Visit note: guarding company, night patrols in offices, shopping centres and warehouses

They want an indoor security patrol robot for guard rounds. It maps the building, drives its rounds alone, watches with a visible and a thermal camera, talks to people and returns to its charger. They build it under their own name, 60 a year.

**Building**
- Passes doors with a robot width of at most 650 mm, and turns on the spot in a 1.1 m aisle.
- Parks under a counter with 850 mm clear height, cameras looking in any direction. Cameras at least 550 mm above the floor.
- 0.7 m/s or faster; ramps of 1 in 12, door sills of 10 mm. Must hold on the ramp without power.
- Never drives down a stair. After the emergency stop it halts within 0.3 m on the level.
- Dust, wet mopping and spilled drinks; no IP rating asked.

**Watching**
- Looks 80° to either side, 25° up and 10° down.
- Runs 10 hours on a charge, moving about half the time, and recharges within 10 hours.

**Charger**
- Their docks exist: contacts 100 and 117 mm above the floor, infrared beacon at 128 mm, 2 A at about 30 V.

**People**
- Somebody will lean on the top of it (100 N) and hit the stop button (250 N). No place to trap a finger round the cameras.
- Two people lift it into a van: 27 kg at most.
- An alarm if someone opens it while it is on duty.

**Service**
- Battery, wheel drives and other wearing items are changed on site without taking the body apart.

**Money**
- Build cost under 6,000 euros each. They will spend at most 15,000 euros on tooling for the whole robot, and expect the styling to change after two years.

The designer's answer:

**What the building asks of the wheels**

I plan for 23 kg. A 1 in 12 ramp pulls back with 23 × 9.81 × 0.083 = 19 N, and rolling adds about 5 N. A 10 mm sill is harder, because the small rear wheel has to be pushed over it.

Wheels steered like a car's can't turn on the spot, so two driven wheels steer by their speed difference. With the axle amidships the turning circle would be smallest, but that needs a caster at each end, and then springs to keep the drive wheels down on sills. I put the axle forward and one twin caster behind. These supports always stand without suspension. The tail reaches 459 mm behind the axle, so the robot turns in 0.92 m.

The tyres are 240 × 66 mm, 508 mm apart: 574 mm overall. The caster's wheels are 75 mm. With the centre of mass estimated 100 mm behind the axle and the caster's contact 293 mm behind, the caster carries a third, 77 N. At a 10 mm sill it needs 77 × 25.5/27.5 = 71 N of push, or 4.3 N m per drive wheel.

**A drive that stops, holds and comes out sideways**

Each wheel gets a 24 V planetary gearmotor, 49:1, rated 3 N m with 8 N m peak. The ramp asks 1.4 N m. At 380°/s the robot does 0.8 m/s. Hub motors would save the axle, but few come with the power-off brake that the ramp demands. Here the brakes give 2 × 0.06 × 49/0.12 = 49 N against 19 N.

The wheel's plane lies 124 mm from the gearbox face, too far for the gearbox's own bearings. So a C45 axle runs in two 6805 bearings, 29 mm between centres, in a milled aluminium housing. The motor shaft floats in the axle's keyed socket and passes torque only. With 75 N on the wheel, the outer bearing sees 75 × 112.5/29 = 291 N. The 15 mm axle section beside it sees 75 × 80.5/331 = 18 MPa, or 54 with a notch factor of 3 at its sharp step. C45 endures some 250 MPa in rotating bending, which leaves room for shocks.

The whole drive passes through a 78 × 52 mm window in the tub. A cover with a foam gasket and a felt ring closes the window against mop water.

**Braking without tipping on the nose**

The centre of mass is estimated 210 mm high, so the nose dips at 9.81 × 100/210 = 4.7 m/s². A current limit on the board caps motor braking at 75 N, or 95 N with gear drag: 4.1 m/s². That is why the 1.55 kg battery lies in the tail, 330 mm behind the axle. Above the axle it would move the centre of mass 22 mm forward and the limit down to 3.6 m/s², and the robot would tip.

Normal braking is 2.5 m/s². A stop from full speed takes 0.8²/5 + 0.8 × 0.05 = 0.17 m. Two cliff sensors under the chin look at the floor about 0.24 m ahead of where the tyres touch it.

**Cameras high enough, but no mast**

A mast would see further, but it fails under the 850 mm counter and raises the centre of mass. A pan and tilt head puts the lenses at 655 mm. Two 3 mm steel uprights on a 6 mm aluminium base plate carry the electronics tray, the lidar shelf and a 4 mm neck deck. The shells carry none of the head's weight.

The pan axis needs little: about 0.01 kg m² brought to 60°/s in 0.2 s is 0.05 N m. A NEMA 17 stepper through 22:88 gears gives 0.8 N m rated. As the range is only 90° each way, four leads run up the spindle's 18 mm bore with free length to twist, and no slip ring is needed.

**A hand on the head**

The head's weight asks 0.35 N m in tilt, and the servo is rated 1 N m. A hand is another matter: 100 N at the hood's front edge, 0.14 m out with the head down, is 14 N m against the servo's 2.9 N m peak. A servo for 14 N m would be heavy and dear. I let the hand push the servo back until a 10 mm bar on the head's frame meets the yoke, 60 mm from the axis. The bar takes 14/0.06 = about 235 N, and each tilt bearing about 130 N, or one of them about 210 N if the hand presses 60 mm to one side. A hand on the back of the hood pushes the head up instead, until two tabs on the frame meet the yoke. A bridge holds one bearing on the servo's horn, so that its shaft carries torque alone.

The head's ball turns in a bowl with a 1.5 mm gap, and a guard inside the ball closes the slot for the neck.

**Shells for 60 a year**

Injection moulds for bodies this size would cost tens of thousands of euros and be scrap after two years. The tub, main shell, nose shell and top cover are vacuum formed from ABS sheet, 3 mm in the design, and routed. Main and nose shells are separate so that the recess round the rear window can leave its forming tool rearward.

Opaque plastic pieces with bosses, pockets or undercuts are sintered PA12, which needs no tool: fenders, fascia, head covers, sensor holders. The frame is laser-cut sheet, bent where needed. Axles, spindle and hub pieces are turned from bar.

The fenders double as handles. Each hangs on three screws in the shells and three lugs in the tub.

**Power, dock and wiring**

A 7S4P lithium pack, 25.9 V and 12.8 Ah, is full at 29.4 V and so suits the dock. On a patrol that moves half the time the draw adds up to 29 W: computer 12, wheels 5, cameras 3, the rest 9. From 90 % of 332 Wh that gives 10.3 h.

Two bronze wires bent round a drum in the tail meet the dock's contacts at 100 and 117 mm. Diodes keep them dead away from the dock. The stop button cuts the drive supply in two places and drops the brakes, while cameras and computer stay alive.

Motor leads drop from the tray to the drives, and the motors unplug outside the body. Motors, caster, lidar, cameras, computer, screen, lamps and bearings are bought.

**Building it and opening it again**

The base plate is filled first, then tower, pan stage and tub. The shells are joined on the bench and lowered over the tower. Head, drives and wheels follow, then the battery through the rear window.

For a drive, the technician takes off the wheel (one screw), the cover (four) and four screws from below. The battery comes out behind a magnetic rear panel, and the fan's filter from underneath. A reed switch reports a lifted panel.

**Check against the brief**

- Width 650 mm: met, 574 mm. Aisle 1.1 m: met, 0.92 m.
- Height 850 mm: met, 725 mm level and about 765 mm with the head fully up. Cameras 550 mm: met, 655 mm level and about 620 mm with the head fully down.
- Speed: met, 0.8 m/s. Ramp and holding: met by calculation. Sill: torque suffices, but grip of 71/148 = 0.48 is to be tested.
- Stairs: 0.17 m against 0.24 m, to be tested on dark floors.
- Emergency stop: 49/23 = 2.1 m/s² gives 0.15 m, plus about 0.04 m while the brakes engage; to be tested.
- View: met, 90° each way, 30° up, 15° down.
- Mapping and talking: lidar, microphone, two speakers and screen are in the model; the software is still to be set up, then it and the sound are to be tested.
- 10 hours: 10.3 h on paper with headlights off and screen dark, which leaves almost no margin; to be tested. With headlights on it is 36 W and 8.3 h: missed. The pack must become 7S5P with 16 Ah: 0.9 × 25.9 × 16/36 = 10.4 h, for about 0.4 kg and a longer cradle; to be tested as well. Ageing soon eats those 4 %, so how far the headlights can be dimmed has to be worked out. The caster's nut stands ahead, so the fifth row of cells takes about 19 of the 24 mm before the dock's contacts, and whether their leads still fit is to be checked.
- Recharge: 12.8/2 = 6.4 h switched off, about 8.5 h switched on, if the dock holds 2 A to the end. The diodes take part of its 30 V, so the last of the charge is to be tested; if it is missing, MOSFETs must replace them. With 16 Ah it is 8 h switched off but 8.5 × 16/12.8 = 10.6 h switched on, so the computer must sleep on the dock, and the controller must wake it for an opening alarm; neither is set up yet.
- Dock: contact and beacon heights met; docking to be tested.
- Head load: the stop bar takes it at the front, the frame's tabs at the back; to be tested. Stop button: 250 N on about 290 mm² of pocket rim is 0.9 MPa; the shell's give is to be tested.
- Fingers: the neck's slot is guarded, and behind it 31 mm stay free between the head's back and the top cover, where ISO 13854 asks 25 for a finger. With a neck 25 mm shorter, that gap would close to roughly 8 mm with the head fully up and turned 30°, and the servo can press there with 2.9/0.1 = 29 N. Round the bowl the target is missed: between its rim and the head's underside the gap closes to about 10 mm with the head fully down and 15 mm fully up. Bowl and collar must end lower, until 25 mm stay free there too. But a lower rim bares more of the ball's slot and lets drips fall inside the collar, so the shape of both has to be worked out.
- Mass: 23 kg planned, 23.4 kg with the larger pack, against 27 kg, to be weighed. The centre of mass lies 100 mm behind the axle, so the hands must grip the rear half of the fenders, which loads their rear fixings most; to be tested. So is whether hands slip, as 100 mm behind the crown of a 141 mm arch the fender slopes 45°. That asks a friction of 1, so each fender needs a level grip there. Two of each fender's lugs lie ahead of that grip, so a third one holds it about 114 mm behind the axle, and the tail light ends short of it.
- Opening alarm: met for the rear panel while switched on, missed for the screwed covers, which have no switch. The body can't come apart before the hood or a drive cover is off, so these three need reed switches as well, and so do the ways out for lidar and fan once they exist. Where the switches sit and how their leads run, one of them up the neck, has to be worked out. The panel has no lock, for quick service, but whoever lifts it can unplug the battery and silence the alarm. Whether the company wants a lock is still to be asked.
- Service: met for battery, drives and filter. The caster's nut lies inside, ahead of the battery, and reaching it through the rear window is to be tested. Work on the tower is slow, since the head comes off before the shells. For the lidar, which spins and wears, that misses the brief: it must come out at the front, and how the fascia opens for it has to be worked out. The fan, screwed down under the tray, misses it too and must come out from below.
- Dust, mopping and spills: filter, covers, seals and kerbs are in place; to be tested.
- Cost: not costed. Formed shells, printed details and sheet frame serve both limits, but quotes for parts and assembly must show less than 6,000 euros, and those for the four forming tools at most 15,000, before release.

Switched off, the robot can't be wheeled, because its brakes hold. It must be carried by the fenders.

The model below doesn't have the lower bowl and collar, the larger pack, the switches on the screwed covers, the fenders' level grips and the ways out for lidar and fan yet. I hold its release for the bowl and collar, since people could be hurt, and for the quotes; the rest must be in before the first delivery.

design.py (build123d, millimetres) builds the pieces and their assembly, and ends with product, the parts list, where each made piece names the folder of its shop programs. Its other words: bodies: what moves as one, the first standing still; joins: how the copies of a body hold; joints: a tree, each at 0 in the pose drawn; holds_by: the pair that keeps a setting, or hand, or load; flexible: thin and springy; couples: gears, screws, belts and cables; rolls: how it runs on the floor; cables: drawn only; order: each copy with the way it comes from, and how far; show: about six seconds of the product at work; along: threaded on before the wire is fixed; yearly: how many are made in a year; spec: the ratings, loads, sizes and flows of such a product; drives: what moves each axis; tolerances: datums, sizes and fits that matter, by piece. Part 1 of 5:

FILE: design.py
"""Security patrol robot: two driven wheels, a twin caster, formed shells and a pan and tilt camera head."""

import math
from bisect import bisect
from functools import cache

from build123d import *

# Frame: x to the robot's right, y forward, z up, origin on the floor under the middle of the axle.

# ---- axes
WHEEL_R, WHEEL_X, TYRE_W = 120, 254, 66
RIM_R, BEAD_R, BEAD_W, GROOVES = 84, 77, 42, 26
CASTER_Y, CASTER_TRAIL, CASTER_R = -271, 22, 37.5
NECK_Y, TILT_Z = -105, 593
PAN_RANGE, TILT_UP, TILT_DOWN, TILT_SPARE = 90, 30, 15, 2  # the tilt stops lie TILT_SPARE past the range

# ---- body shells
WALL, FRAME_T, PRINT_WALL, BOND = 3, 3, 2.4, 0.2
SCATTER = 0.4  # by which the formed cover's outside may stand proud
BELT_Z, BELT_SLOPE, DIFFUSER_H, DIFFUSER_TAPE = 187, 4.5, 8, 1.5  # the light belt
TUB_RIM, SHELL_RIM = DIFFUSER_H / 2 + BOND, DIFFUSER_H / 2 + DIFFUSER_TAPE  # under and over the belt's plane
SHOULDER_Z, SHOULDER_SLOPE = 312, 23.5
SEAM_Y, SEAM_LEAN, SEAM_GAP = 9, 34, 0.6  # the two shells meet under the fenders; the gap takes up their scatter in length
FLOOR_Z, TUB_LEAN = 88, 5
LINES = [  # stations 0 to 15 from tail to nose: x, y at the belt, at the shoulder and at the tub's bottom
    (0, -458, 0, -356, 0, -414),
    (48, -456, 40, -353, 42, -412),
    (96, -444, 84, -344, 84, -403),
    (134, -428, 119, -329, 114, -390),
    (152, -394, 139, -302, 130, -360),
    (164, -348, 153, -270, 141, -322),
    (173, -300, 163, -236, 154, -284),
    (180, -245, 171, -198, 166, -236),
    (187, -165, 177, -138, 176, -165),
    (192, -60, 182, -55, 182, -60),
    (193, 45, 181, 35, 184, 45),
    (190, 130, 175, 108, 182, 124),
    (183, 186, 152, 166, 175, 178),
    (140, 209, 112, 197, 134, 201),
    (72, 214, 60, 203, 70, 207),
    (0, 215, 0, 204, 0, 208),
]
CREASES = [  # the shell's creases from the lowest up: station, height over the belt, depth under the straight wall
    [(0, 18, 0), (2, 18, 1), (4, 19, 1), (6, 22, 0), (7, 22, 0), (9, 18, 0), (15, 18, 0)],
    [(0, 43, 16), (2, 44, 16), (4, 46, 14), (5.5, 50, 11), (6.4, 55, 9), (6.8, 44, 3), (7.2, 28, 0), (7.6, 26, 0), (9, 24, 0), (15, 24, 0)],
    [(0, 170, 2), (1.3, 170, 6), (2.4, 163, 11), (3.5, 151, 12), (4.6, 129, 11), (5.5, 104, 10), (6.3, 71, 9), (6.8, 49, 3), (7.2, 33, 0), (7.6, 31, 0), (9, 30, 0), (15, 30, 0)],
    [(0, 190, 3), (1.3, 191, 6), (2.4, 186, 9), (3.4, 173, 8), (4.4, 151, 5), (5.4, 116, 2), (6.2, 86, 0), (6.9, 56, 0), (7.2, 38, 0), (7.6, 36, 0), (9, 36, 0), (15, 36, 0)],
]
TUB_STEP = [  # station, share of the tub's depth at which the bumper band ends
    (0, 0.23), (2, 0.23), (4, 0.23), (5.8, 0.27), (7, 0.36), (7.6, 0.55), (8, 0.74), (8.3, 0.76), (9, 0.76), (12, 0.66), (13, 0.62), (15, 0.62)]
CHIN = [(0, 0), (9, 0), (10, 0), (11, 4), (12, 18), (13, 21), (14, 27), (15, 28)]  # station, rise of the tub's bottom edge
COVER_LINES = [  # x, y at the foot and at the top edge, and the wall's bulge
    (0, -328, 0, -282, 0),
    (40, -327, 36, -281, 0),
    (80, -322, 71, -277, 0),
    (110, -306, 97, -263, 1),
    (131, -268, 113, -234, 5),
    (146, -220, 125, -190, 6),
    (152, -160, 131, -134, 7),
    (154, -90, 132, -66, 7),
    (154, -20, 131, 4, 7),
    (153, 50, 129, 68, 7),
    (150, 120, 126, 124, 7),
    (120, 165, 100, 152, 3),
    (60, 170, 50, 156, 0),
    (0, 170, 0, 156, 0),
]
COVER_Z, COVER_FALL, COVER_ARCH, COVER_CROWN, COVER_TIP = 410, 0.522, 0.0002, 0.0002, 75

# ---- head
HEAD_ROWS = [  # y, half width, bottom, top
    (18, 66, 573, 709), (18, 76, 563, 719), (11, 80, 559, 723), (-4, 81, 557, 725), (-34, 82, 556, 724), (-80, 82, 558, 712),
    (-128, 80, 566, 693), (-175, 77, 578, 673), (-205, 73, 590, 659), (-218, 63, 603, 651), (-218, 47, 617, 638)]
HOOD_WALL, SHELL_IN, SHELL_OUT = 2.2, 4.6, 2.4  # the black shell lies between these depths under the hood's surface
BALL_R, BOWL_GAP, BOWL_RIM, COLLAR_GAP = 72, 1.5, 39, 3  # BOWL_RIM in degrees from the ball's lowest point
FACE_SEAM, EYE_X, EYE_Z, MIC_Z, FACE_PINHOLE_Z = -4, 31, 655, 699, 711
HOOD_EDGE = [(-60, 574), (-158, 581, 80), (-199, 625, 70), (-208, 650, 25), (-230, 665)]  # y, z, radius
ARC_CENTRE, ARC_R, ARC_W, ARC_FOOT = (118, 341), 335, 7, 575  # the light arc, seen from the side
HOOD_SCREWS, HOOD_SEAT = [(45, -191, 596), (62, -144, 582), (62, -16, 569)], 3
HOOD_NOTCHES, PINHOLE_AT = (-54, -18, 18, 54), (-3, 675)  # x on the hood's rear edge; y and z on its sides
COLLAR_R, COLLAR_TOP_R, COLLAR_TOP_Z, NECK_HOLE, COLLAR_EAR_X = 69, 46, 526, 104, 82

# ---- fittings of the body
SLOT_Z, SLOT_TOP, SLOT_BACK = 336, 364, -15
FASCIA = [(0, 135), (70, 132, 400), (125, 120, 6), (152, 62, 30), (152, -50)]
SLOT_SCREWS_X = (38, 86, 128)
FASCIA_SCREWS, COVER_SCREWS = [(142, -8), (142, 26)], (2.5, 4.75, 6.75)  # x and y; stations of the cover
COVER_SCREW_IN, COVER_BAND_END, COVER_BAND_H, BOSS_D, BOSS_H, SHELL_HOLE = 11, -96, 9, 10, 13, 5.5
LAMP_X, LAMP_Z, LAMP_SIZE, LAMP_Y = 74, 307, 50, 128
LIDAR_Y, LIDAR_D, LAMP_SCREW, LAMP_EAR, BROW_SEAM_X = 22, 52, 31, 13, 30
LIDAR_GAP, LIDAR_SKIRT, SEAL_BORE, SEAL_D, SEAL_T, SEAL_ROOM, KERB_H, HOOD_SIDE = 2, 4, 50, 84, 8, 5.6, 4, (141.5, -42)  # what keeps spills on the lidar's ledge out
SONAR_PITCH, SONAR_D, SONAR_W, SONAR_H = 26, 16, 47, 21
NOSE_SONAR_X, NOSE_SONAR_Z, TAIL_SONAR_Z, SONAR_SEAT = 86, 148, 204, 9.5
SONAR_WEDGE, SONAR_OUT = 12, 1  # the nose leans 9.5 degrees toward the floor; its sonars look 2.5 degrees up
STOP_Z, POCKET_W, POCKET_H, POCKET_DEPTH = 436, 60, 46, 13
SCREEN_W, SCREEN_H, SCREEN_Z = 122, 68, 497  # 5.5 inch, 16:9
SCREEN_DEPTH, SCREEN_T, SCREEN_RIM, FLANGE_T = 6, 5, 2, 1.2
REAR_WINDOW = [(-310, 266, 8), (-46, 266, 8), (-85, 316, 200), (-140, 365, 150), (-200, 383, 200), (-290, 383, 8)]
REAR_WINDOW_TURN = 42
PANEL_FRAME_Z, PANEL_FRAME_Y, PANEL_GAP, PANEL_LAP, TAPE_T, TAPE_W = (257, 394), -254, 0.6, 7, 0.8, 8
MAGNETS, MAGNET_D, MAGNET_H = [(60, 275), (60, 374)], 10, 2  # x, z
REED_SIZE, REED_ASIDE, REED_DEPTH = (20, 5, 5), 8, 2  # the tamper switch has one end over its magnet
SWITCH_AT, SWITCH_NOTCH, SWITCH_SAG = (142, 140), 3, 0.35  # y and z of the key switch in the tub's left side
NOSE_PANEL = [(76, 182, 22), (97, 231, 3)]
DOCK_Y, DOCK_W, DOCK_TOP, DRUM_R, DRUM_Y, CONTACT_D, CONTACT_Z = -437, 64, 154, 28.5, -420, 2.5, (100, 117)
DOCK_LEAN, IR_Z, DRUM_H, CONTACT_LEG, DOCK_LIP_W, STUD_ANGLE = 14.5, 128, 49, 22, 30, 65
FENDER_R, FENDER_Z, FENDER_ROOT, FENDER_W, FENDER_DROOP = 141, 139, 187, 65, 6
FENDER_WEB, FENDER_RIB = 3, (-3.8, 4.5)  # the rib lies between these heights over the belt
OVAL_X, OVAL_W, OVAL_L = 234, 28, 96
TAIL_LIGHT_END, NOSE_LIGHT_END = -124, 149
LIGHT_OUT, LIGHT_IN, TAPE_IN = -0.8, 6, 8
END_LIGHT, END_LIGHT_T = [(-80, 184), (-65, 163), (-58, 128)], 3.4  # y and z on the arc of the tail light's end
ARC_TAPE_W, END_TAPE_W, LED_T, LEAD_HOLE = 3, 4, 1, 4  # the LED tapes behind the arcs and the ends
TAIL_BAND_END, BAND_TOP = -126, 15
RIM_SCREWS = [(0.875, -12), (2.625, -12), (4.875, -12), (6.75, -12), (7.875, -12), (13.125, -27)]  # station, height over the belt
LUG_SCREWS = [(8.5, -27), (9.25, -27), (9.875, -27)]  # rim screws in the fenders' lugs, reached behind the tyre and between the spokes
CLIFF_AT, CLIFF_TILT, CLIFF_TURN, CLIFF_SEAT = (142, 160), 48, 65, 19  # under the chin: degrees off the skin's normal and off straight ahead

# ---- chassis
PLATE_Z, PLATE_T = FLOOR_Z + WALL, 6
PLATE_TOP = PLATE_Z + PLATE_T
CASTER_GAUGE, CASTER_W, CASTER_TOP = 36, 13, PLATE_Z
PLATE = [(103, -380, 50), (150, -230, 200), (168, -100, 200), (168, 42, 80), (158, 102, 15)]
SCREW_BAY = [(142, -32, 8), (165, -32, 8), (165, 32, 8), (142, 32, 8)]  # leaves the screws of a bearing housing free
TUB_OPENING = [(84, -358, 35), (122, -225, 200), (142, -100, 200), *SCREW_BAY, (142, 80, 20)]
TUB_SCREWS = [(76, -367), (130, -250), (153, -80), (151, 62), (60, 92)]
CASTER_HOLE, PANEL_HOLE = 13, 16.3
SPEAKERS, SPEAKER_PITCH, FAN_AT, FAN_PITCH = [(58, 55), (-58, 55)], 42, (0, -120), 50
REAR_CLIFF, CLIFF_PITCH, CLIFF_HOLE = [(85, -318), (-85, -318)], 32, 10
AMPLIFIER_AT, AMPLIFIER_PITCH, IMU_AT, IMU_PITCH = (0, 54), 46, (-55, -190), 36
FILTER_SIZE, FILTER_PITCH, FILTER_T, MAT_D, MAT_T = 80, 71.5, 4, 76, 2.5
EARTH_AT, RESISTOR_AT, RESISTOR_PITCH, RESISTOR_LUG = (-82, -270), (55, -190), (21.4, 39.7), (33, 8)
BATTERY_Y, BATTERY_SIZE, BATTERY_SOCKET = -330, (140, 80, 72), (-52, 28)  # behind the caster, where it holds the tail down
FOAM, FOAM_ROOM, SIDE_FOAM, SIDE_ROOM, SIDE_PAD_Z = 10, 7, 3, 2, 120
THIN, THICK = 2, 3  # sheet of the trays and of the uprights
CRADLE_H, CRADLE_LIP, CRADLE_PITCH = THIN + BATTERY_SIZE[2] + 2 * FOAM_ROOM, 34, (116, 50)
STRAP_SIZE, STRAP_PITCH = (190, 40), 170
TOWER_X, TOWER_Y, TOWER_FOOT, TOWER_HEAD, FOOT_SCREW_X, DECK_SCREW_X = 95, -140, 222, 170, 107, 79
FOOT_SCREWS_Y, DECK_SCREWS_Y, TRAY_SCREWS_Y, SHELF_SCREWS_Y = (-90, 0, 90), (-65, 0, 65), (-80, 80), (-82, 82)  # from the tower's middle
TRAY_Z, TRAY_L, SHELF_Z, SHELF_Y, LIP, LIP_SCREW = 205, 200, 318, (-236, 66), 22, 13
DECK_Z, DECK_T = 418, 4
COMPUTER_Y, COMPUTER_SIZE, COMPUTER_PITCH, LIDAR_PCD, ANTENNAS = -192, (130, 76, 34), (144, 56), 40, [(50, -208), (-50, -208)]
BOARD_Y, BOARD_SIZE, BOARD_T, STANDOFF_L = -166, (160, 140), 1.6, 8
BOARD_Z = TRAY_Z - THIN + STANDOFF_L
BOARD_HOLES = [(x, y) for x in (-75, 0, 75) for y in (-65, 0, 65) if x or y]
PLUGS = {  # on the controller board; all that the shells carry plugs into its rear row
    **{name: (x, -62) for name, x in (("battery", -64), ("headlights", -53), ("front lights", -43), ("dock", -32), ("tail light", -21), ("end lights", -11), ("stop", 13),
                                      ("fascia sonar", 28), ("homing", 42), ("rear sensors", 56), ("tamper", 67))},
    **{name: (x, 62) for name, x in (("computer", -66), ("amplifier", -56), ("fan", -46), ("left motor", -36), ("left brake", -25), ("left encoder", -13), ("right encoder", 13),
                                     ("right brake", 25), ("right motor", 36), ("front sensors", 48), ("pan motor", 63))},
    "earth": (-74.5, -51), "main switch": (-66, -29), "link": (70, -12), "head": (68, -30), "pan encoder": (69, -46), "brake resistor": (19, 22)}
PORT_Z, PORT_PITCH, SMALL_SOCKET = SHELF_Z + 13, 17, (8, 4.5, 4)
EAR, MODULE_H, SPEAKER_H, FAN_H, SWITCH_L = 2.5, 15, 23, 15, 32

# ---- wheel drives; x counts from the centre plane
MOTOR_X, MOTOR_D, MOTOR_L, MOTOR_PCD, MOTOR_SPIGOT, MOTOR_SHAFT, MOTOR_SHAFT_L = 130, 42, 128, 35, 22, 12, 22
GEARBOX_L, BRAKE_L, ENCODER_L = 44, 16, 12
MOTOR_PLATE_BORE, MOTOR_SINK = MOTOR_SPIGOT + 0.2, 9.2
AXLE_D, BEARING_BORE, BEARING_D, BEARING_W, BEARING_GAP, END_PLAY = 15, 25, 37, 7, 22, 0.2  # bearings 6805
TIGHT = 0.01  # of the seats under turning inner rings, as m5
END_PLATE, HOUSING_W, HOUSING_SCREW, HOUSING_BORE, COLLAR_ROOM = 4, 72, 27, 33, 4
END_THREAD_DEPTH, FOOT_THREAD_DEPTH = 11, 12
RING_D, AXLE_COLLAR, SLEEVE_D, FLANGE_D, FLANGE_L = 28.5, 3, 20, 48, 20  # RING_D bears on the inner rings alone
KEY_W, KEY_L, KEY_DEPTH, KEY_SLOT = 5, 16, 3, 4.98  # DIN 6885 A, in a slot P9
MOTOR_KEY_W, MOTOR_KEY_L, MOTOR_KEY_DEPTH, MOTOR_KEY_AT = 4, 14, 2.5, 14  # DIN 6885 A
# The keyed shaft floats in the axle's greased socket, so that the gearbox takes torque but neither the wheel's moment nor its thrust.
SOCKET_D, SOCKET_DEPTH, SOCKET_KEYWAY, KEYWAY_DEPTH, END_THREAD = MOTOR_SHAFT + 0.05, 18, 7.6, 16.5, 24
BOSS_IN, BOSS_OUT, HUB_PCD, CAP_FLOOR = -26, 12, 36, 4.5
HOUSING_X, HOUSING_HALF = MOTOR_X + END_PLATE, WHEEL_R - PLATE_TOP
BEARING_X = HOUSING_X + COLLAR_ROOM
SLEEVE_X, FLANGE_X, CAP_X = BEARING_X + 2 * BEARING_W + BEARING_GAP, WHEEL_X + BOSS_IN - FLANGE_L, WHEEL_X + BOSS_OUT
HOUSING_L, AXLE_L, KEY_AT = SLEEVE_X + END_PLAY - HOUSING_X, CAP_X - 3 - BEARING_X, FLANGE_X + FLANGE_L / 2 - BEARING_X
HOUSING_FEET = [(y, z) for y in (23, -23) for z in (8, 24)]  # across and along the axle
HOUSING_SCREWS = [(s * (HOUSING_X + z), y) for s in (1, -1) for y, z in HOUSING_FEET]
# With wheel and cover off and its four screws out, a drive slides out through its window, motor and all. Its leads follow it and are unplugged outside.
DRIVE_WINDOW, WINDOW_UP, GASKET_T, GASKET_ROOM = (78, 52, 6), 1, 4, 2.8  # the window's middle lies WINDOW_UP over the axle
DRIVE_COVER_X, DRIVE_COVER_L, DRIVE_COVER_PITCH, HUB_D, HUB_L = HOUSING_X + HOUSING_L + END_PLATE, 12.5, (42, 30), 38, 19
FELT_D, FELT_W, FELT_GRIP = 30, 4, 0.2  # DIN 5419, for a shaft of 20

# ---- pan stage; heights count from the deck
MODULE, WHEEL_TEETH, PINION_TEETH, BACKLASH = 1, 88, 22, 0.08
GEAR_CENTRES = MODULE * (WHEEL_TEETH + PINION_TEETH) / 2
SPINDLE_D, SPINDLE_BORE, PAN_BEARING_D, PAN_BEARING_W, PAN_BEARING_GAP = 25, 18, 37, 7, 39  # bearings 6805
PAN_STACK = 2 * PAN_BEARING_W + PAN_BEARING_GAP
CLIP_Z, CLIP_GROOVE = PAN_STACK + END_PLAY, (39, 1.6)  # groove to DIN 472, 37 x 1.5
PAN_SPIGOT, PAN_FLANGE, PAN_PCD = 42, 6, 54
TEETH_Z, HUB_Z, PAN_SET_Z, SPINDLE_END, SPINDLE_FLAT = (-17, -9), -27, -21.5, -37, 11.7
STOP_R, STOP_ANGLE = 38, 105  # the heads of the stop screws meet at 94 degrees
NEMA_SIZE, NEMA_PITCH, NEMA_PILOT, NEMA_SHAFT, PINION_HUB = 42.3, 31, 22, 5, 14  # NEMA 17
NEMA_FLAT = 2
BOWL_FLOOR, BOWL_SCREW_R, YOKE_Z, YOKE_PCD = 515, 21.5, 537, 26
YOKE_THREAD, FLAT_W, GEAR_SEAT_D = 9, 6, SPINDLE_D - 0.03

# ---- tilt stage
YOKE_X, YOKE_W, HORN_PCD, TILT_BEARING_D, TILT_BEARING_W, TRUNNION_D = 24, 36, 14, 24, 5, 15  # bearing F6802
TILT_FLANGE_D, TILT_FLANGE_W = 26, 1.1
HORN_D, HORN_T, HORN_BEARING_D, HORN_BEARING_W, HORN_FLANGE = 20, 4.5, 27, 4, (28.5, 0.8)  # bearing F6704
TILT_SEAT_D, JOURNAL_D, HORN_SEAT_D, HORN_PLAY = TILT_BEARING_D + 0.02, TRUNNION_D - 0.03, HORN_BEARING_D + 0.02, 0.03  # slip fits for retaining compound
BRIDGE_SIZE, BRIDGE_T, BRIDGE_SLOT, BRIDGE_PITCH, BRIDGE_THREAD = (40, 36, 3), 3, 23, (31.5, 22), 8
BRIDGE_X = YOKE_X + HORN_T - HORN_FLANGE[1] - BRIDGE_T
YOKE_TOP, STOP_LEVER, STOP_BAR_D, STOP_BAR_THREAD = 66, 60, 10, 10
FRAME_X, FRAME_FOOT_Z, FRAME_SCREWS, TRUNNION_HOLE, TRUNNION_PCD = 46, 565, [(33, -72), (33, -138)], 26, 36
CAMERA_WALL_Y, FACE_SCREWS, CAMERA_PITCH, PLUG_WINDOW = -30, [(12, 683), (30, 623)], 22, (10, 13, 2)
GROMMET_AT, GROMMET_HOLE, DECK_HOLE, NECK_GROMMET, LEAD_D, LEAD_PITCH, SQUEEZE = (47, 29), 8, 24, 14, 3.5, 5.2, 0.3
GUARD_WALL, GUARD_TOP, STOP_TAB = 2, -21, 10
SERVO_UP, SERVO_SIZE, SERVO_EAR, SERVO_PITCH, SERVO_SOCKET = 10, (40, 20, 36), 2.5, (48, 10), 14

# ---- fasteners: standard, diameter, length
SCREWS = {
    "Tub screw": ("ISO7380", 5, 10), "Foot screw": ("ISO7380", 5, 8), "Cradle screw": ("ISO7380", 5, 8), "Housing screw": ("ISO10642", 5, 16),
    "Retainer screw": ("ISO7380", 5, 12), "Motor plate screw": ("ISO4762", 5, 12), "Motor screw": ("ISO10642", 4, 10),
    "Flange screw": ("ISO4762", 5, 30), "Wheel screw": ("ISO4762", 8, 25), "Tray screw": ("ISO7380", 4, 8), "Shelf screw": ("ISO7380", 4, 8),
    "Deck screw": ("ISO4762", 4, 10), "Pan housing screw": ("ISO4762", 4, 10), "Fan screw": ("ISO4762", 4, 20), "Pan stop screw": ("ISO4762", 4, 6),
    "Module screw": ("ISO7045", 3, 8), "Bowl screw": ("ISO7045", 3, 8), "Board screw": ("ISO7045", 3, 6), "Computer screw": ("ISO7045", 3, 6),
    "Lidar screw": ("ISO7045", 3, 6), "Camera screw": ("ISO7045", 3, 6), "Pan motor screw": ("ISO7380", 3, 8), "Trunnion screw": ("ISO7380", 3, 8),
    "Cheek screw": ("ISO7380", 3, 8), "Earth screw": ("ISO7380", 4, 6), "Strap screw": ("ISO7380", 4, 10), "Gear stop screw": ("ISO4762", 4, 6),
    "Gear set screw": ("ISO4026", 4, 8), "Pinion set screw": ("ISO4026", 3, 5), "Yoke screw": ("ISO4762", 3, 10), "Servo screw": ("ISO7380", 3, 10),
    "Bridge screw": ("ISO4762", 3, 8), "Stop bar screw": ("ISO7380", 4, 10), "Drive cover screw": ("ISO7380", 3, 16), "Filter screw": ("ISO7380", 3, 8),
    "Horn screw": ("ISO4762", 3, 8), "Frame screw": ("TAPPING", 2.9, 9.5), "Face screw": ("TAPPING", 2.9, 9.5), "Lamp screw": ("TAPPING", 2.9, 9.5),
    "Slot screw": ("TAPPING", 2.9, 9.5), "Hood screw": ("TAPPING", 2.9, 9.5), "Rim screw": ("TAPPING", 2.9, 9.5), "Fender screw": ("TAPPING", 4.2, 13),
    "Shoulder screw": ("TAPPING", 4.2, 13), "Cliff screw": ("TAPPING", 2.9, 9.5), "Collar screw": ("ISO7045", 3, 12)}
HEADS = {  # across, high
    "ISO4762": {3: (5.5, 3), 4: (7, 4), 5: (8.5, 5), 8: (13, 8)}, "ISO7380": {3: (5.7, 1.65), 4: (7.6, 2.2), 5: (9.5, 2.75)},
    "ISO10642": {4: (8.96, 2.48), 5: (11.2, 3.1)}, "ISO7045": {3: (5.6, 2.4)}, "TAPPING": {2.9: (5.5, 2.4), 4.2: (8, 3.5)}}
PITCH = {3: 0.5, 4: 0.7, 5: 0.8, 6: 1, 8: 1.25, 12: 1.75}
CLEAR = {3: 3.4, 4: 4.5, 5: 5.5, 8: 9}  # clearance holes, ISO 273
CLINCH = {3: (4.2, 6.3, 1.5), 4: (5.4, 7.9, 2)}  # shank, body, height


# ---------------------------------------------------------------- curves and skins

def tilted(z, slope):
    """A plane through height z on the axle that falls toward the nose."""
    return Plane(origin=(0, 0, z), x_dir=(1, 0, 0), z_dir=(0, math.sin(math.radians(slope)), math.cos(math.radians(slope))))


BELT, SHOULDER = tilted(BELT_Z, BELT_SLOPE), tilted(SHOULDER_Z, SHOULDER_SLOPE)
STEPS = 4  # points of a line from one station to the next
SHELL_FLOWS, TUB_FLOWS, COVER_FLOWS = [(5, 9)], [(3, 7)], [(0, 5), (5, 9), (9, 13)]


def on_plane(plane, x, y):
    return Vector(x, y, plane.origin.Z - y * plane.z_dir.Y / plane.z_dir.Z)


def mix(a, b, t):
    return a + (b - a) * t


def fair(rows, rounds=2, mirrored=()):
    """Rows on the cubic spline that the given rows control. It runs on through both ends into its mirror image if some columns are mirrored."""
    def beyond(row, end):
        return [(-v if k in mirrored else v) if mirrored else 2 * e - v for k, (v, e) in enumerate(zip(row, end))]
    for _ in range(rounds):
        rows = [beyond(rows[1], rows[0]), *rows, beyond(rows[-2], rows[-1])]
        rows = [row for a, b, c in zip(rows, rows[1:], rows[2:])
                for row in ([(u + 6 * v + w) / 8 for u, v, w in zip(a, b, c)], [(v + w) / 2 for v, w in zip(b, c)])][:-1]
    return rows


def along(table):
    """A table by station, read at every point of the body's lines."""
    rows = fair(table, 4)
    stations, values = [row[0] for row in rows], []
    for i in range(STEPS * (len(LINES) - 1) + 1):
        k = min(max(bisect(stations, i / STEPS), 1), len(rows) - 1)
        t = (i / STEPS - stations[k - 1]) / (stations[k] - stations[k - 1])
        values.append([mix(a, b, t) for a, b in zip(rows[k - 1][1:], rows[k][1:])])
    return values


def tangents(line):
    """A line is the right half of a closed curve, from the centre plane round to the centre plane."""
    ends = [Vector(-line[1].X, line[1].Y, line[1].Z), *line, Vector(-line[-2].X, line[-2].Y, line[-2].Z)]
    return [(b - a).normalized() for a, b in zip(ends, ends[2:])]


def outward(line, up=Vector(0, 0, 1)):
    return [t.cross(up).normalized() for t in tangents(line)]


def blend(before, corner, after, size):
    """Five lines that round off the edge between two faces."""
    rows = [(c + (a - c).normalized() * size, c, c + (b - c).normalized() * size) for a, c, b in zip(before, corner, after)]
    return [[mix(mix(a, c, t), mix(c, b, t), t) for a, c, b in rows] for t in (0, 0.25, 0.5, 0.75, 1)]


def sunk(lines, depth, closed=False):
    """The lines of the surface that lies depth under the given one. The first line is a flat mouth, or a flat end if closed; the last is a flat end."""
    def flat(line):
        return (line[-1] - line[0]).cross(Vector(1, 0, 0)).normalized()
    middle = len(lines[0]) // 2
    hand = math.copysign(1, tangents(lines[0])[middle].cross(lines[-1][middle] - lines[0][middle]).X)
    axis = (lines[-1][0] + lines[-1][-1] - lines[0][0] - lines[0][-1])
    first, last = (flat(line) * math.copysign(1, way * flat(line).dot(axis)) for line, way in ((lines[0], -1), (lines[-1], 1)))
    result = []
    for k, line in enumerate(lines):
        moved = []
        for i, (p, t) in enumerate(zip(line, tangents(line))):
            m = t.cross(p - lines[k - 1][i]).normalized() * hand if k else first
            n = t.cross(lines[k + 1][i] - p).normalized() * hand if k + 1 < len(lines) else last
            c, d = m.dot(n), depth if k or closed else 0
            moved.append(p - (m + n) * (depth / (1 + c)) if d == depth else p - (m * (d - c * depth) + n * (depth - c * d)) / (1 - c * c))
        result.append(moved)
    return result


def ring(line):
    """The closed curve through a line and its mirror image, a long one in six spans that meet smoothly."""
    points = [*line, *(Vector(-p.X, p.Y, p.Z) for p in line[-2:0:-1])]
    count, half = len(points), len(line) - 1
    if half < 30:
        return Wire([Edge.make_spline(points, periodic=True, parameters=list(range(count + 1)))])
    def slope(k):
        return ((points[(k + 1) % count] - points[k - 1]) * 8 - (points[(k + 2) % count] - points[k - 2])) / 12
    knots = [round(half * share) for share in (0.11, 0.49, 0.81)]
    knots += [count - k for k in knots[::-1]]
    return Wire([Edge.make_spline([points[k % count] for k in range(a, b + 1)], [slope(a), slope(b % count)], parameters=list(range(b - a + 1)), scale=False)
                 for a, b in zip(knots, [*knots[1:], knots[0] + count])])


def skin(lines, smooth=()):
    """A solid lofted through the lines: straight from each to the next, but flowing through each (first, last) of smooth."""
    rings, flows, k = [ring(line) for line in lines], dict(smooth), 0
    faces = [Face(rings[0]), Face(rings[-1])]
    while k < len(rings) - 1:
        last = flows.get(k, k + 1)
        faces += Shell.make_loft(rings[k:last + 1], ruled=last == k + 1).faces()
        k = last
    return Solid(Shell(faces)).fix()


def sheet(outer, inner, smooth=()):
    """The wall between two skins: down the outer one, across its mouth and up the inner one."""
    n = len(outer)
    return skin([*outer[::-1], *inner], [*((n - 1 - b, n - 1 - a) for a, b in smooth), *((n + a, n + b) for a, b in smooth)])


def corners(points):
    """A flat face from corners (x, y) or (x, y, radius)."""
    spots, edges, turns = [Vector(p[0], p[1]) for p in points], [], []
    for k, (p, given) in enumerate(zip(spots, points)):
        a, b = (spots[k - 1] - p).normalized(), (spots[(k + 1) % len(spots)] - p).normalized()
        radius, half = (given[2] if len(given) > 2 else 0), math.radians(a.get_angle(b) / 2)
        reach = radius / math.tan(half)
        turns.append((p + a * reach, p + (a + b).normalized() * (radius / math.sin(half) - radius), p + b * reach) if radius else (p, None, p))
    for before, (start, middle, end) in zip([turns[-1], *turns], turns):
        if (start - before[2]).length > 1e-6:
            edges.append(Edge.make_line(before[2], start))
        if middle is not None:
            edges.append(Edge.make_three_point_arc(start, middle, end))
    face = Face(Wire(edges))
    return face if face.normal_at().Z > 0 else -face


def both_sides(half):
    """Corners of a symmetric outline from those of its right half."""
    return [*half, *((-p[0], *p[1:]) for p in half[::-1] if p[0])]


def oblong(width, height, radius):
    return corners(both_sides([(width / 2, -height / 2, radius), (width / 2, height / 2, radius)]))


def shrunk(face, depth):
    return Face(face.outer_wire().offset_2d(-depth)) if depth else face


def prism(plane, face, start, end):
    return Solid.extrude(plane.offset(start) * face, plane.z_dir * (end - start))


def beyond(plane, height=0, way=1):
    """All that lies on one side of a plane."""
    return prism(plane, oblong(1600, 1600, 0), height, height + way * 700)


def facing(point, normal):
    """A plane on the skin that looks outward, its x level and its y upward."""
    return Plane(origin=point, x_dir=Vector(0, 0, 1).cross(normal), z_dir=normal)


def other_side(plane):
    o, n = plane.origin, plane.z_dir
    return facing(Vector(-o.X, o.Y, o.Z), Vector(-n.X, n.Y, n.Z))


PLAN = fair(LINES, mirrored=(0, 2, 4))
BELT_LINE = [on_plane(BELT, row[0], row[1]) for row in PLAN]
BELT_OUT = outward(BELT_LINE, BELT.z_dir)


def over_belt(point):
    return (point - BELT.origin).dot(BELT.z_dir)


def at_height(low, high, height):
    """The line at this height over the belt, on the straight face between two lines."""
    return [mix(a, b, (height - over_belt(a)) / (over_belt(b) - over_belt(a))) for a, b in zip(low, high)]


def shoulder(x, y, rise=0.0006):
    """The shell's top: a plane that flattens out into the deck of the nose."""
    return on_plane(SHOULDER, x, y) + Vector(0, 0, rise * max(y - 50, 0) ** 2)


@cache
def shell_lines(depth=0):
    edge = [shoulder(row[2], row[3]) for row in PLAN]
    creases = [[mix(p, e, h / over_belt(e)) - n * d for p, e, n, (h, d) in zip(BELT_LINE, edge, BELT_OUT, along(table))] for table in CREASES]
    seat = [shoulder(p.X * 0.72, mix(-90, p.Y, 0.72), 0.0016) for p in edge]
    crown = [on_plane(SHOULDER, p.X * 0.4, mix(-90, p.Y, 0.4)) for p in edge]
    return sunk([at_height(BELT_LINE, creases[0], -10), *creases, *blend(creases[-1], edge, seat, 8), seat, crown], depth)


@cache
def shell_body(depth=0):
    return skin(shell_lines(depth), SHELL_FLOWS)


def tub_wall(height):
    """The tub's bumper band at a height over the belt."""
    return [p + (BELT.z_dir + n * math.tan(math.radians(TUB_LEAN))) * height for p, n in zip(BELT_LINE, BELT_OUT)]


@cache
def tub_lines(depth=0):
    bottom = [Vector(row[4], row[5], FLOOR_Z + rise) for row, (rise,) in zip(PLAN, along(CHIN))]
    band = [mix(p, q, -share * over_belt(b)) for p, q, b, (share,) in zip(BELT_LINE, tub_wall(-1), bottom, along(TUB_STEP))]
    steps = [min(5, 0.5 * (a - b).dot(n)) for a, b, n in zip(band, bottom, BELT_OUT)]
    under = [a - n * step - BELT.z_dir * 6 for a, n, step in zip(band, BELT_OUT, steps)]
    floor = [Vector(q.X, min(q.Y, 40 + 0.42 * q.Y), FLOOR_Z) for q in (b - n * 16 for b, n in zip(bottom, outward(bottom)))]
    return sunk([tub_wall(10), band, under, *blend(under, bottom, floor, 8), floor], depth)


@cache
def tub_body(depth=0):
    return skin(tub_lines(depth), TUB_FLOWS)


def cover_top(x, y):
    return Vector(x, y, COVER_Z - COVER_FALL * y - COVER_ARCH * y * y - COVER_CROWN * x * x)


COVER_PLAN = fair(COVER_LINES, mirrored=(0, 2))
COVER_FOOT = [on_plane(SHOULDER, row[0], row[1]) for row in COVER_PLAN]
COVER_OUT = outward(COVER_FOOT, SHOULDER.z_dir)


@cache
def cover_lines(depth=0):
    edge = [cover_top(row[2], row[3]) for row in COVER_PLAN]
    wall = [[mix(a, b, t) + n * row[4] * 6.75 * t * t * (1 - t) for a, b, n, row in zip(COVER_FOOT, edge, COVER_OUT, COVER_PLAN)] for t in (0.25, 0.45, 0.65, 0.82)]
    below = [mix(a, b, -10 / (b - a).dot(SHOULDER.z_dir)) for a, b in zip(COVER_FOOT, wall[0])]
    top = [[cover_top(p.X * k, mix(NECK_Y, p.Y, k)) for p in edge] for k in (0.8, 0.55, 0.3)]
    middle = Plane(origin=cover_top(0, NECK_Y), x_dir=(1, 0, 0), z_dir=(0, COVER_FALL + 2 * COVER_ARCH * NECK_Y, 1))
    crown = [q - middle.z_dir * (q - middle.origin).dot(middle.z_dir) for q in (cover_top(p.X * 0.1, mix(NECK_Y, p.Y, 0.1)) for p in edge)]
    return sunk([below, *wall, *blend(wall[-1], edge, top[0], 6), *top, crown], depth)


@cache
def cover_body(depth=0):
    return skin(cover_lines(depth), COVER_FLOWS)


@cache
def head_body(depth=0):
    lines = []
    for y, w, low, high in fair(HEAD_ROWS, 1):
        k, soft = (high - low) / 165, min(max(-y / 150, 0), 1)
        half = [(0, low), (w * 0.4, low), (w * mix(0.68, 0.6, soft), low), (w * 0.84, low + k * mix(8, 4, soft)), (w * 0.99, low + k * 20),
                (w, low + k * mix(30, 46, soft)), (w, low + k * 80), (w * 0.96, low + k * mix(125, 115, soft)), (w * mix(0.84, 0.8, soft), high - k * mix(5, 14, soft)), (w * 0.42, high), (0, high)]
        lines.append([Vector(x, y, z) for x, z in fair(half, 1, mirrored=(0,))])
    return skin(sunk(lines, depth, closed=True), [(2, len(lines) - 3)])


# ---------------------------------------------------------------- places on the skin

SIDE = {1: Plane.YZ, -1: Plane(origin=(0, 0, 0), x_dir=(0, -1, 0), z_dir=(-1, 0, 0))}
REAR, FRONT = Plane.XZ, Plane(origin=(0, 0, 0), x_dir=(-1, 0, 0), z_dir=(0, 1, 0))
SIDES = (1, -1)


def spot(body, start, way, level=False):
    """Where a ray from outside meets a body, as a plane that looks outward."""
    point, normal = min(body.find_intersection_points(Axis(start, way)), key=lambda hit: (hit[0] - Vector(start)).length)
    normal = Vector(normal.X * (abs(point.X) > 1e-3), normal.Y, normal.Z * (not level)).normalized()
    return facing(point, normal * -math.copysign(1, normal.dot(Vector(way))))


@cache
def sonar_planes():
    """The tail's pair, the three in the nose, and the one between the headlights."""
    nose = (spot(tub_body(), (x, 400, NOSE_SONAR_Z), (0, -1, 0)) for x in (0, NOSE_SONAR_X))
    middle, corner = (Plane(p.location * Rot(-SONAR_WEDGE, 0, 0)).offset(SONAR_OUT) for p in nose)
    return [spot(tub_body(), (0, -600, TAIL_SONAR_Z), (0, 1, 0)), middle, corner, other_side(corner), facing(Vector(0, FASCIA[0][1], LAMP_Z - 1), Vector(0, 1, 0))]


@cache
def switch_plane():
    return spot(tub_body(), (-300, *SWITCH_AT), (1, 0, 0))


def switch_notch():
    """Under the key switch's hole; it takes the rib that keeps the switch from turning."""
    return Plane(switch_plane().location * Pos(0, -PANEL_HOLE / 2))


@cache
def cliff_planes():
    """Under the chin's corners, x leaning the way that the sensor looks."""
    planes, turn = [], math.radians(CLIFF_TURN)
    for s in SIDES:
        chin = spot(tub_body(), (s * CLIFF_AT[0], CLIFF_AT[1], 0), (0, 0, 1))
        way = Vector(s * math.sin(turn), math.cos(turn), 0)
        planes.append(Plane(origin=chin.origin, x_dir=way - chin.z_dir * way.dot(chin.z_dir), z_dir=chin.z_dir))
    return planes


@cache
def end_light_planes():
    """Where the leads of the tail light's ends come through the tub."""
    return [spot(tub_body(), (s * 300, *END_LIGHT[1]), (-s, 0, 0)) for s in SIDES]


@cache
def stop_plane():
    return spot(shell_body(), (0, -600, STOP_Z), (0, 1, 0))


@cache
def screen_plane():
    return spot(cover_body(), (0, -600, SCREEN_Z), (0, 1, 0))


@cache
def neck_plane():
    return Plane(origin=cover_top(0, NECK_Y), x_dir=(1, 0, 0), z_dir=(0, COVER_FALL + 2 * COVER_ARCH * NECK_Y, 1))


@cache
def collar_ears():
    return [spot(cover_body(), (s * COLLAR_EAR_X, NECK_Y, 600), (0, 0, -1)) for s in SIDES]


def neck_hole_plane():
    return Plane(origin=neck_plane().origin, x_dir=SHOULDER.x_dir, z_dir=SHOULDER.z_dir)


@cache
def rim_screw_planes():
    planes = []
    for station, height in (*RIM_SCREWS, *LUG_SCREWS):
        k, wall = int(station * STEPS), tub_wall(height)
        middle = mix(wall[k], wall[k + 1], station * STEPS - k)
        planes.append(spot(tub_body(), middle + BELT_OUT[k] * 20, -BELT_OUT[k]))
    return [*planes, *map(other_side, planes)]


@cache
def fender_screw_planes():
    """On the inside of the right wall, looking into the body."""
    places = [(131 * math.cos(math.radians(a)), FENDER_Z + 131 * math.sin(math.radians(a))) for a in (44, 90, 138)]
    return [facing(p.origin, -p.z_dir) for p in (spot(shell_body(WALL), (300, y, z), (-1, 0, 0)) for y, z in places)]


def on_shoulder(points):
    """Planes on the shell's shoulder at these points and their mirror images."""
    return [SHOULDER.shift_origin(on_plane(SHOULDER, x, y)) for x, y in both_sides(points)]


COVER_BOSSES = on_shoulder([tuple(COVER_FOOT[k] - COVER_OUT[k] * COVER_SCREW_IN)[:2] for k in (int(station * STEPS) for station in COVER_SCREWS)])
FASCIA_BOSSES = on_shoulder(FASCIA_SCREWS)


@cache
def magnet_planes():
    """Where the magnets of the rear panel meet those of its frame."""
    return [spot(shell_body(WALL + TAPE_T), (x, -600, z), (0, 1, 0)) for x, z in both_sides(MAGNETS)]


@cache
def tamper_plane():
    """Where the rear panel's middle magnet faces the tamper switch."""
    return spot(shell_body(WALL + TAPE_T), (0, -600, MAGNETS[0][1]), (0, 1, 0))


def drive_window(inset=0):
    """About the axle."""
    width, height, radius = DRIVE_WINDOW
    return Pos(0, WINDOW_UP) * oblong(width - 2 * inset, height - 2 * inset, radius - inset)


def sonar_outline(grow=0):
    return oblong(SONAR_W + 2 * grow, SONAR_H + 2 * grow, SONAR_H / 2 + grow - 0.2)


def cliff_outline(grow=0):
    return Pos(-2, 0) * oblong(26 + 2 * grow, 16 + 2 * grow, 7 + grow)


def pocket_outline(grow=0):
    return oblong(POCKET_W + 2 * grow, POCKET_H + 2 * grow, 13 + grow)


def screen_outline(grow=0):
    return oblong(SCREEN_W + 10 + 2 * grow, SCREEN_H + 4 + 2 * grow, 4.5 + grow)


def dock_outline(grow=0):
    return Pos(0, (96 + DOCK_TOP + 3) / 2) * oblong(DOCK_W + 6 + 2 * grow, DOCK_TOP + 3 - 96 + 2 * grow, 4.5 + grow)


def handed(points, side):
    return corners([(side * p[0], *p[1:]) for p in points])


# What the router cuts out of the formed shells: name, plane, outline, and the depths between which the wall lies.

def tub_windows():
    return [("floor opening", Plane(origin=(0, 0, FLOOR_Z), x_dir=(1, 0, 0), z_dir=(0, 0, -1)), corners([(p[0], -p[1], *p[2:]) for p in both_sides(TUB_OPENING)]), -6, 2),
            ("dock window", REAR, dock_outline(), 400, 460),
            *(("drive window", SIDE[s], Pos(0, WHEEL_R) * drive_window(), 170, 200) for s in SIDES),
            *(("sonar window", plane, sonar_outline(), -12, 4) for plane in sonar_planes()[:4]),
            *(("cliff window", plane, cliff_outline(), -6, 2) for plane in cliff_planes())]


def rear_windows(inset=0):
    turn = math.radians(REAR_WINDOW_TURN)
    return [("rear window", facing(Vector(), Vector(s * math.sin(turn), -math.cos(turn), 0)), shrunk(handed(REAR_WINDOW, s), inset), 250, 400) for s in SIDES]


def shell_windows():
    stretch = 1 / math.cos(math.radians(SHOULDER_SLOPE))
    opening = corners([(x, y * stretch, r) for x, y, r in both_sides([(88, -302, 50), (131, -196, 150), (131, 58, 30), (112, 108, 20)])])
    return [("shoulder opening", SHOULDER, opening, -8, 12),
            ("stop button window", stop_plane(), pocket_outline(), -10, 4), *rear_windows()]


def cover_windows():
    notch = [(SLOT_BACK + 1, SLOT_TOP, 6), (SLOT_BACK - 56, SLOT_Z - 12, 6), (20, 268, 6), (66, 250, 6), (110, SLOT_TOP, 6)]
    return [("neck hole", neck_hole_plane(), Face(Wire.make_circle(NECK_HOLE / 2)), -10, 4),
            ("screen window", screen_plane(), screen_outline(SCREEN_RIM), -22, 4),
            *(("lidar notch", SIDE[s], handed(notch, s), 112, 170) for s in SIDES)]


def cut_outs(windows):
    return [prism(*window[1:]) for window in windows]


def peg(plane, d, start, end):
    return Solid.make_cylinder(d / 2, end - start, plane.offset(start))


def mirrored(solid):
    return solid.mirror(Plane.YZ)


# ---------------------------------------------------------------- formed shells

def make_tub():
    with BuildPart() as tub:
        add(sheet(tub_lines(), tub_lines(WALL), TUB_FLOWS))
        add(beyond(BELT, -TUB_RIM), mode=Mode.SUBTRACT)
        add(cut_outs(tub_windows()), mode=Mode.SUBTRACT)
        add([peg(plane, 3.4, -6, 2) for plane in rim_screw_planes()], mode=Mode.SUBTRACT)
        with Locations(*[(x, y, FLOOR_Z) for x, y in both_sides(TUB_SCREWS)]):
            Cylinder(CLEAR[5] / 2, 4 * WALL, mode=Mode.SUBTRACT)
        add([peg(plane, LEAD_HOLE, -6, 2) for plane in end_light_planes()], mode=Mode.SUBTRACT)
        add([peg(switch_plane(), PANEL_HOLE, -6, 2), peg(switch_notch(), SWITCH_NOTCH, -6, 2)], mode=Mode.SUBTRACT)
    return tub.part


def seam(way):
    """The trimmed end of the main shell (-1) or of the nose shell (1), looking at the other."""
    return Plane(origin=on_plane(SHOULDER, 0, SEAM_Y), x_dir=(1, 0, 0), z_dir=tilted(0, -SEAM_LEAN).y_dir * -way).offset(-SEAM_GAP / 2)


def shell_skin():
    return sheet(shell_lines(), shell_lines(WALL), SHELL_FLOWS) - beyond(BELT, SHELL_RIM, -1)


def shell_blank(way):
    return shell_skin() - beyond(seam(way))


def shell_holes(way):
    """Planes on the inside of a shell, looking out. The screws of the fenders and of the fascia tie the two shells together."""
    walls = [facing(p.origin, -p.z_dir) for plane in fender_screw_planes() for p in (plane, other_side(plane))]
    return [p for p in (*walls, *(boss.offset(-WALL) for boss in (*COVER_BOSSES, *FASCIA_BOSSES))) if seam(way).to_local_coords(p.origin).Z < 0]


def make_main_shell():
    # apart from the nose, so that the recess round the rear window leaves its forming tool rearward
    with BuildPart() as shell:
        add(shell_blank(-1))
        for window in cut_outs(shell_windows()):
            add(window, mode=Mode.SUBTRACT)
        add([peg(p, SHELL_HOLE, -2, 6) for p in shell_holes(-1)], mode=Mode.SUBTRACT)
    return shell.part


def make_nose_shell():
    with BuildPart() as shell:
        add(shell_blank(1))
        add(cut_outs(shell_windows()[:1]), mode=Mode.SUBTRACT)
        add([peg(p, SHELL_HOLE, -2, 6) for p in shell_holes(1)], mode=Mode.SUBTRACT)
    return shell.part


def cover_front():
    """The plane that trims the cover's brow."""
    return Plane(origin=cover_top(0, COVER_TIP), x_dir=(1, 0, 0), z_dir=SHOULDER.y_dir)


def make_top_cover():
    with BuildPart() as cover:
        add(sheet(cover_lines(), cover_lines(WALL), COVER_FLOWS))
        add(beyond(SHOULDER, BOND, -1), mode=Mode.SUBTRACT)
        add(beyond(cover_front()), mode=Mode.SUBTRACT)
        add(cut_outs(cover_windows()), mode=Mode.SUBTRACT)
        add([peg(p, CLEAR[3], -6, 2) for p in collar_ears()], mode=Mode.SUBTRACT)
    return cover.part


def cover_lining(outer, inner, low, high):
    """A layer inside the cover's foot, between two depths and two heights over the shoulder."""
    return sheet(cover_lines(outer), cover_lines(inner), COVER_FLOWS) & prism(SHOULDER, Pos(0, COVER_BAND_END - 200) * oblong(400, 400, 0), low, high)


def make_cover_band():
    """Taped inside the top cover; its bosses take the screws through the shoulder."""
    with BuildPart() as band:
        add(cover_lining(WALL + TAPE_T, WALL + TAPE_T + 5.5, BOND, COVER_BAND_H))
        add([peg(p, BOSS_D, BOND, BOSS_H) & cover_body(WALL + TAPE_T + 0.5) for p in COVER_BOSSES])
        add([peg(p, 3.4, -1, BOSS_H - 1.5) for p in COVER_BOSSES], mode=Mode.SUBTRACT)
    return band.part.transform_shape(SHOULDER.forward_transform)


def make_cover_band_tape():
    with BuildPart() as tape:
        add(cover_lining(WALL, WALL + TAPE_T, COVER_BAND_H - TAPE_W, COVER_BAND_H))
    return tape.part

def lining(outer, inner, low, high):
    """A layer of the shell's tail, between two depths and two heights."""
    with BuildPart() as layer:
        add(sheet(shell_lines(outer), shell_lines(inner), SHELL_FLOWS))
        add(prism(REAR, Pos(0, (low + high) / 2) * oblong(500, high - low, 0), -PANEL_FRAME_Y, 500), mode=Mode.INTERSECT)
    return layer.part


def make_rear_panel():
    """The service door to the battery, the fuse and the plugs. It lies flush and is drawn off with a suction cup; four pairs of magnets hold it with about 30 N,
    and a fifth magnet keeps the tamper switch closed."""
    right, left = cut_outs(rear_windows(PANEL_GAP))
    magnets = [*magnet_planes(), tamper_plane()]
    with BuildPart() as panel:
        add(sheet(shell_lines(), shell_lines(PRINT_WALL), SHELL_FLOWS))
        add(right + left, mode=Mode.INTERSECT)
        add([peg(p, MAGNET_D + 4, 0.1, MAGNET_H) for p in magnets])
        add([peg(p, MAGNET_D + 0.3, -1, MAGNET_H) for p in magnets], mode=Mode.SUBTRACT)
    return panel.part


def make_panel_frame():
    """Taped behind the rear window; carries the other magnets and the tamper switch."""
    layer = lining(WALL + TAPE_T, WALL + TAPE_T + FRAME_T, *PANEL_FRAME_Z)
    length, width, height = REED_SIZE
    with BuildPart() as frame:
        add(layer)
        for window in cut_outs(rear_windows(PANEL_LAP)):
            add(window, mode=Mode.SUBTRACT)
        add([peg(p, MAGNET_D + 6, -MAGNET_H - 1.5, -0.4) for p in magnet_planes()])
        add([peg(p, MAGNET_D + 0.3, -MAGNET_H, 1) for p in magnet_planes()], mode=Mode.SUBTRACT)
        add(prism(tamper_plane(), Pos(REED_ASIDE, 0) * oblong(length + 5, width + 5, 2), -REED_DEPTH - height, -0.6))
        add(prism(tamper_plane(), Pos(REED_ASIDE, 0) * oblong(length + 2 * BOND, width + 2 * BOND, 0), -12, -REED_DEPTH), mode=Mode.SUBTRACT)
    return frame.part


def make_lower_panel_tape():
    return lining(WALL, WALL + TAPE_T, PANEL_FRAME_Z[0], PANEL_FRAME_Z[0] + TAPE_W)


def make_upper_panel_tape():
    return lining(WALL, WALL + TAPE_T, PANEL_FRAME_Z[1] - TAPE_W, PANEL_FRAME_Z[1])


def nose_layer(outer, inner, inset):
    with BuildPart() as layer:
        with BuildSketch(FRONT.offset(180)):
            add(shrunk(corners(both_sides(NOSE_PANEL)), inset))
        extrude(amount=50, dir=FRONT.z_dir)
        add(sheet(shell_lines(outer), shell_lines(inner), SHELL_FLOWS), mode=Mode.INTERSECT)
    return layer.part


def make_nose_panel():
    # taped on the shell, which has no recess for it
    return nose_layer(-TAPE_T - 1.6, -TAPE_T, 0)


def make_nose_panel_tape():
    return nose_layer(-TAPE_T, 0, 2)


# ---------------------------------------------------------------- light belt

def belt_face(outer, inner, end, way):
    """A flat band between two depths inside the belt line, behind (-1) or ahead of (1) y = end."""
    lines = [[BELT.to_local_coords(p - n * depth) for p, n in zip(BELT_LINE, BELT_OUT)] for depth in (outer, inner)]
    band = Face(ring(lines[0])) - Face(ring(lines[1]))
    return (band & Pos(0, end + way * 300) * oblong(600, 600, 0)).face()


def belt_strip(outer, inner, end, way, height):
    with BuildPart() as strip:
        with BuildSketch(Plane.XY.offset(-height / 2)):
            add(belt_face(outer, inner, end, way))
        extrude(amount=height, dir=(0, 0, 1))
    return strip.part


def make_tail_diffuser():
    return belt_strip(LIGHT_OUT, LIGHT_IN, TAIL_LIGHT_END, -1, DIFFUSER_H)


def make_nose_diffuser():
    return belt_strip(LIGHT_OUT, LIGHT_IN, NOSE_LIGHT_END, 1, DIFFUSER_H)


def make_tail_led_tape():
    return belt_strip(TAPE_IN - 1.5, TAPE_IN - 0.1, TAIL_LIGHT_END - 4, -1, 7)


def make_nose_led_tape():
    return belt_strip(TAPE_IN - 1.5, TAPE_IN - 0.1, NOSE_LIGHT_END + 4, 1, 7)


def belt_end(way):
    """Where the lead of the tail's (-1) or the nose's (1) tape comes through."""
    return facing(BELT_LINE[-1 if way > 0 else 0], BELT.y_dir * way)


def round_the_belt(section, end, way):
    """The solid whose section has its corners on these lines, behind (-1) or ahead of (1) y = end."""
    rings = [ring(line) for line in section]
    whole = Solid(Shell([face for a, b in zip(rings, rings[1:] + rings[:1]) for face in Shell.make_loft([a, b], ruled=True).faces()])).fix()
    return whole - beyond(Plane(origin=BELT.from_local_coords((0, end, 0)), x_dir=(1, 0, 0), z_dir=BELT.y_dir), 0, -way)


def in_rim(depth, height):
    """A line inside the shell's rim."""
    return at_height(*shell_lines(WALL + depth)[:2], height)


def lug(plane):
    """Lies inside the tub behind a rim screw; its lower edge leads it in."""
    across = Plane(origin=plane.origin, x_dir=plane.y_dir, z_dir=plane.x_dir)
    return prism(plane, Pos(0, 12) * oblong(14, 36, 5), -20, 0) - prism(across, corners([(1, 0), (-7, 0), (-7, -WALL - 2.2)]), -8, 8)


def joint_band(end, way):
    """Bonded inside the shell's rim; it cures while its lugs are screwed to the tub, so that the three fit each other. It carries the LED tape."""
    def inside(depth, height):
        return [p + BELT.z_dir * height - n * depth for p, n in zip(BELT_LINE, BELT_OUT)]
    tub, gap, low = tub_lines(WALL + BOND), TUB_RIM - 0.1, -34
    section = [at_height(*tub[:2], low), at_height(*tub[:2], -gap), inside(TAPE_IN, -gap), inside(TAPE_IN, SHELL_RIM), in_rim(BOND, SHELL_RIM),
               in_rim(BOND, BAND_TOP), in_rim(BOND + 4.5, BAND_TOP), inside(12.8, SHELL_RIM + 1), inside(12.8, -gap - 1), inside(14, low)]
    planes = [p for p in rim_screw_planes() if (p.origin.Y - end) * way > 0]
    skirt = beyond(BELT, -gap - 3, -1).cut(*map(lug, planes))
    with BuildPart() as band:
        add(round_the_belt(section, end, way))
        add(skirt, mode=Mode.SUBTRACT)
        add([*(peg(p, 2.3, -16, 0) for p in planes), peg(belt_end(way), 5, -16, -6)], mode=Mode.SUBTRACT)
    return band.part


def diffuser_tape(end, way):
    """Under the shell's rim: it lets ABS and acrylic move on each other."""
    outer, inner = in_rim(0.2 - WALL, SHELL_RIM), in_rim(-0.2, SHELL_RIM)
    with BuildPart() as tape:
        add(round_the_belt([outer, inner, *([p - BELT.z_dir * DIFFUSER_TAPE for p in line] for line in (inner, outer))], end, way))
    return tape.part


def make_tail_diffuser_tape():
    return diffuser_tape(TAIL_LIGHT_END - 2, -1)


def make_nose_diffuser_tape():
    return diffuser_tape(NOSE_LIGHT_END + 2, 1)


def make_tail_joint_band():
    return joint_band(TAIL_BAND_END, -1)


def make_nose_joint_band():
    return joint_band(NOSE_LIGHT_END, 1)


def behind_end_light(grow, height):
    """The room of the LED tape on the tub's right side."""
    with BuildSketch(SIDE[1].offset(165)) as track:
        SlotArc(Edge.make_three_point_arc(*END_LIGHT), END_TAPE_W + 2 * grow)
    return extrude(track.sketch, 40, dir=(1, 0, 0), mode=Mode.PRIVATE) & tub_body(-height)


@cache
def make_right_light_end():
    """The tail light's end, which turns down behind the wheel."""
    # apart from the flat-cut diffuser
    groove = behind_end_light(0.4, LED_T + 0.4)
    with BuildPart() as end:
        with BuildSketch(SIDE[1].offset(165)):
            add(corners([(-128, 200), (-120, 190), (-92, 184, 30), (-74, 160, 40), (-68, 132, 40), (-50, 114, 1), (-49, 130, 30), (-54, 166, 40), (-76, 198)]))
        extrude(amount=40)
        add(sheet(tub_lines(-END_LIGHT_T), tub_lines(-BOND), TUB_FLOWS), mode=Mode.INTERSECT)
        add([beyond(BELT, -TUB_RIM), groove], mode=Mode.SUBTRACT)
    return end.part


@cache
def make_right_end_led_tape():
    return behind_end_light(0, LED_T + 0.1) - tub_body(-0.1)


def make_left_end_led_tape():
    return mirrored(make_right_end_led_tape())


def make_left_light_end():
    with BuildPart() as end:
        add(mirrored(make_right_light_end()))
    return end.part


# ---------------------------------------------------------------- fenders

FENDER_AXIS = Plane(origin=(FENDER_ROOT, 0, FENDER_Z), x_dir=(0, 1, 0), z_dir=(math.cos(math.radians(FENDER_DROOP)), 0, -math.sin(math.radians(FENDER_DROOP))))


def oval(grow, depth, height):
    """The oval on the fender's crown, between a depth under its skin and a height over it."""
    band = peg(FENDER_AXIS, 2 * (FENDER_R + height), 0, 80) - peg(FENDER_AXIS, 2 * (FENDER_R - depth), -1, 81)
    return band & prism(Plane(origin=(OVAL_X, 0, FENDER_Z)), oblong(OVAL_W + 2 * grow, OVAL_L + 2 * grow, OVAL_W / 2 + grow - 0.2), 80, 200)
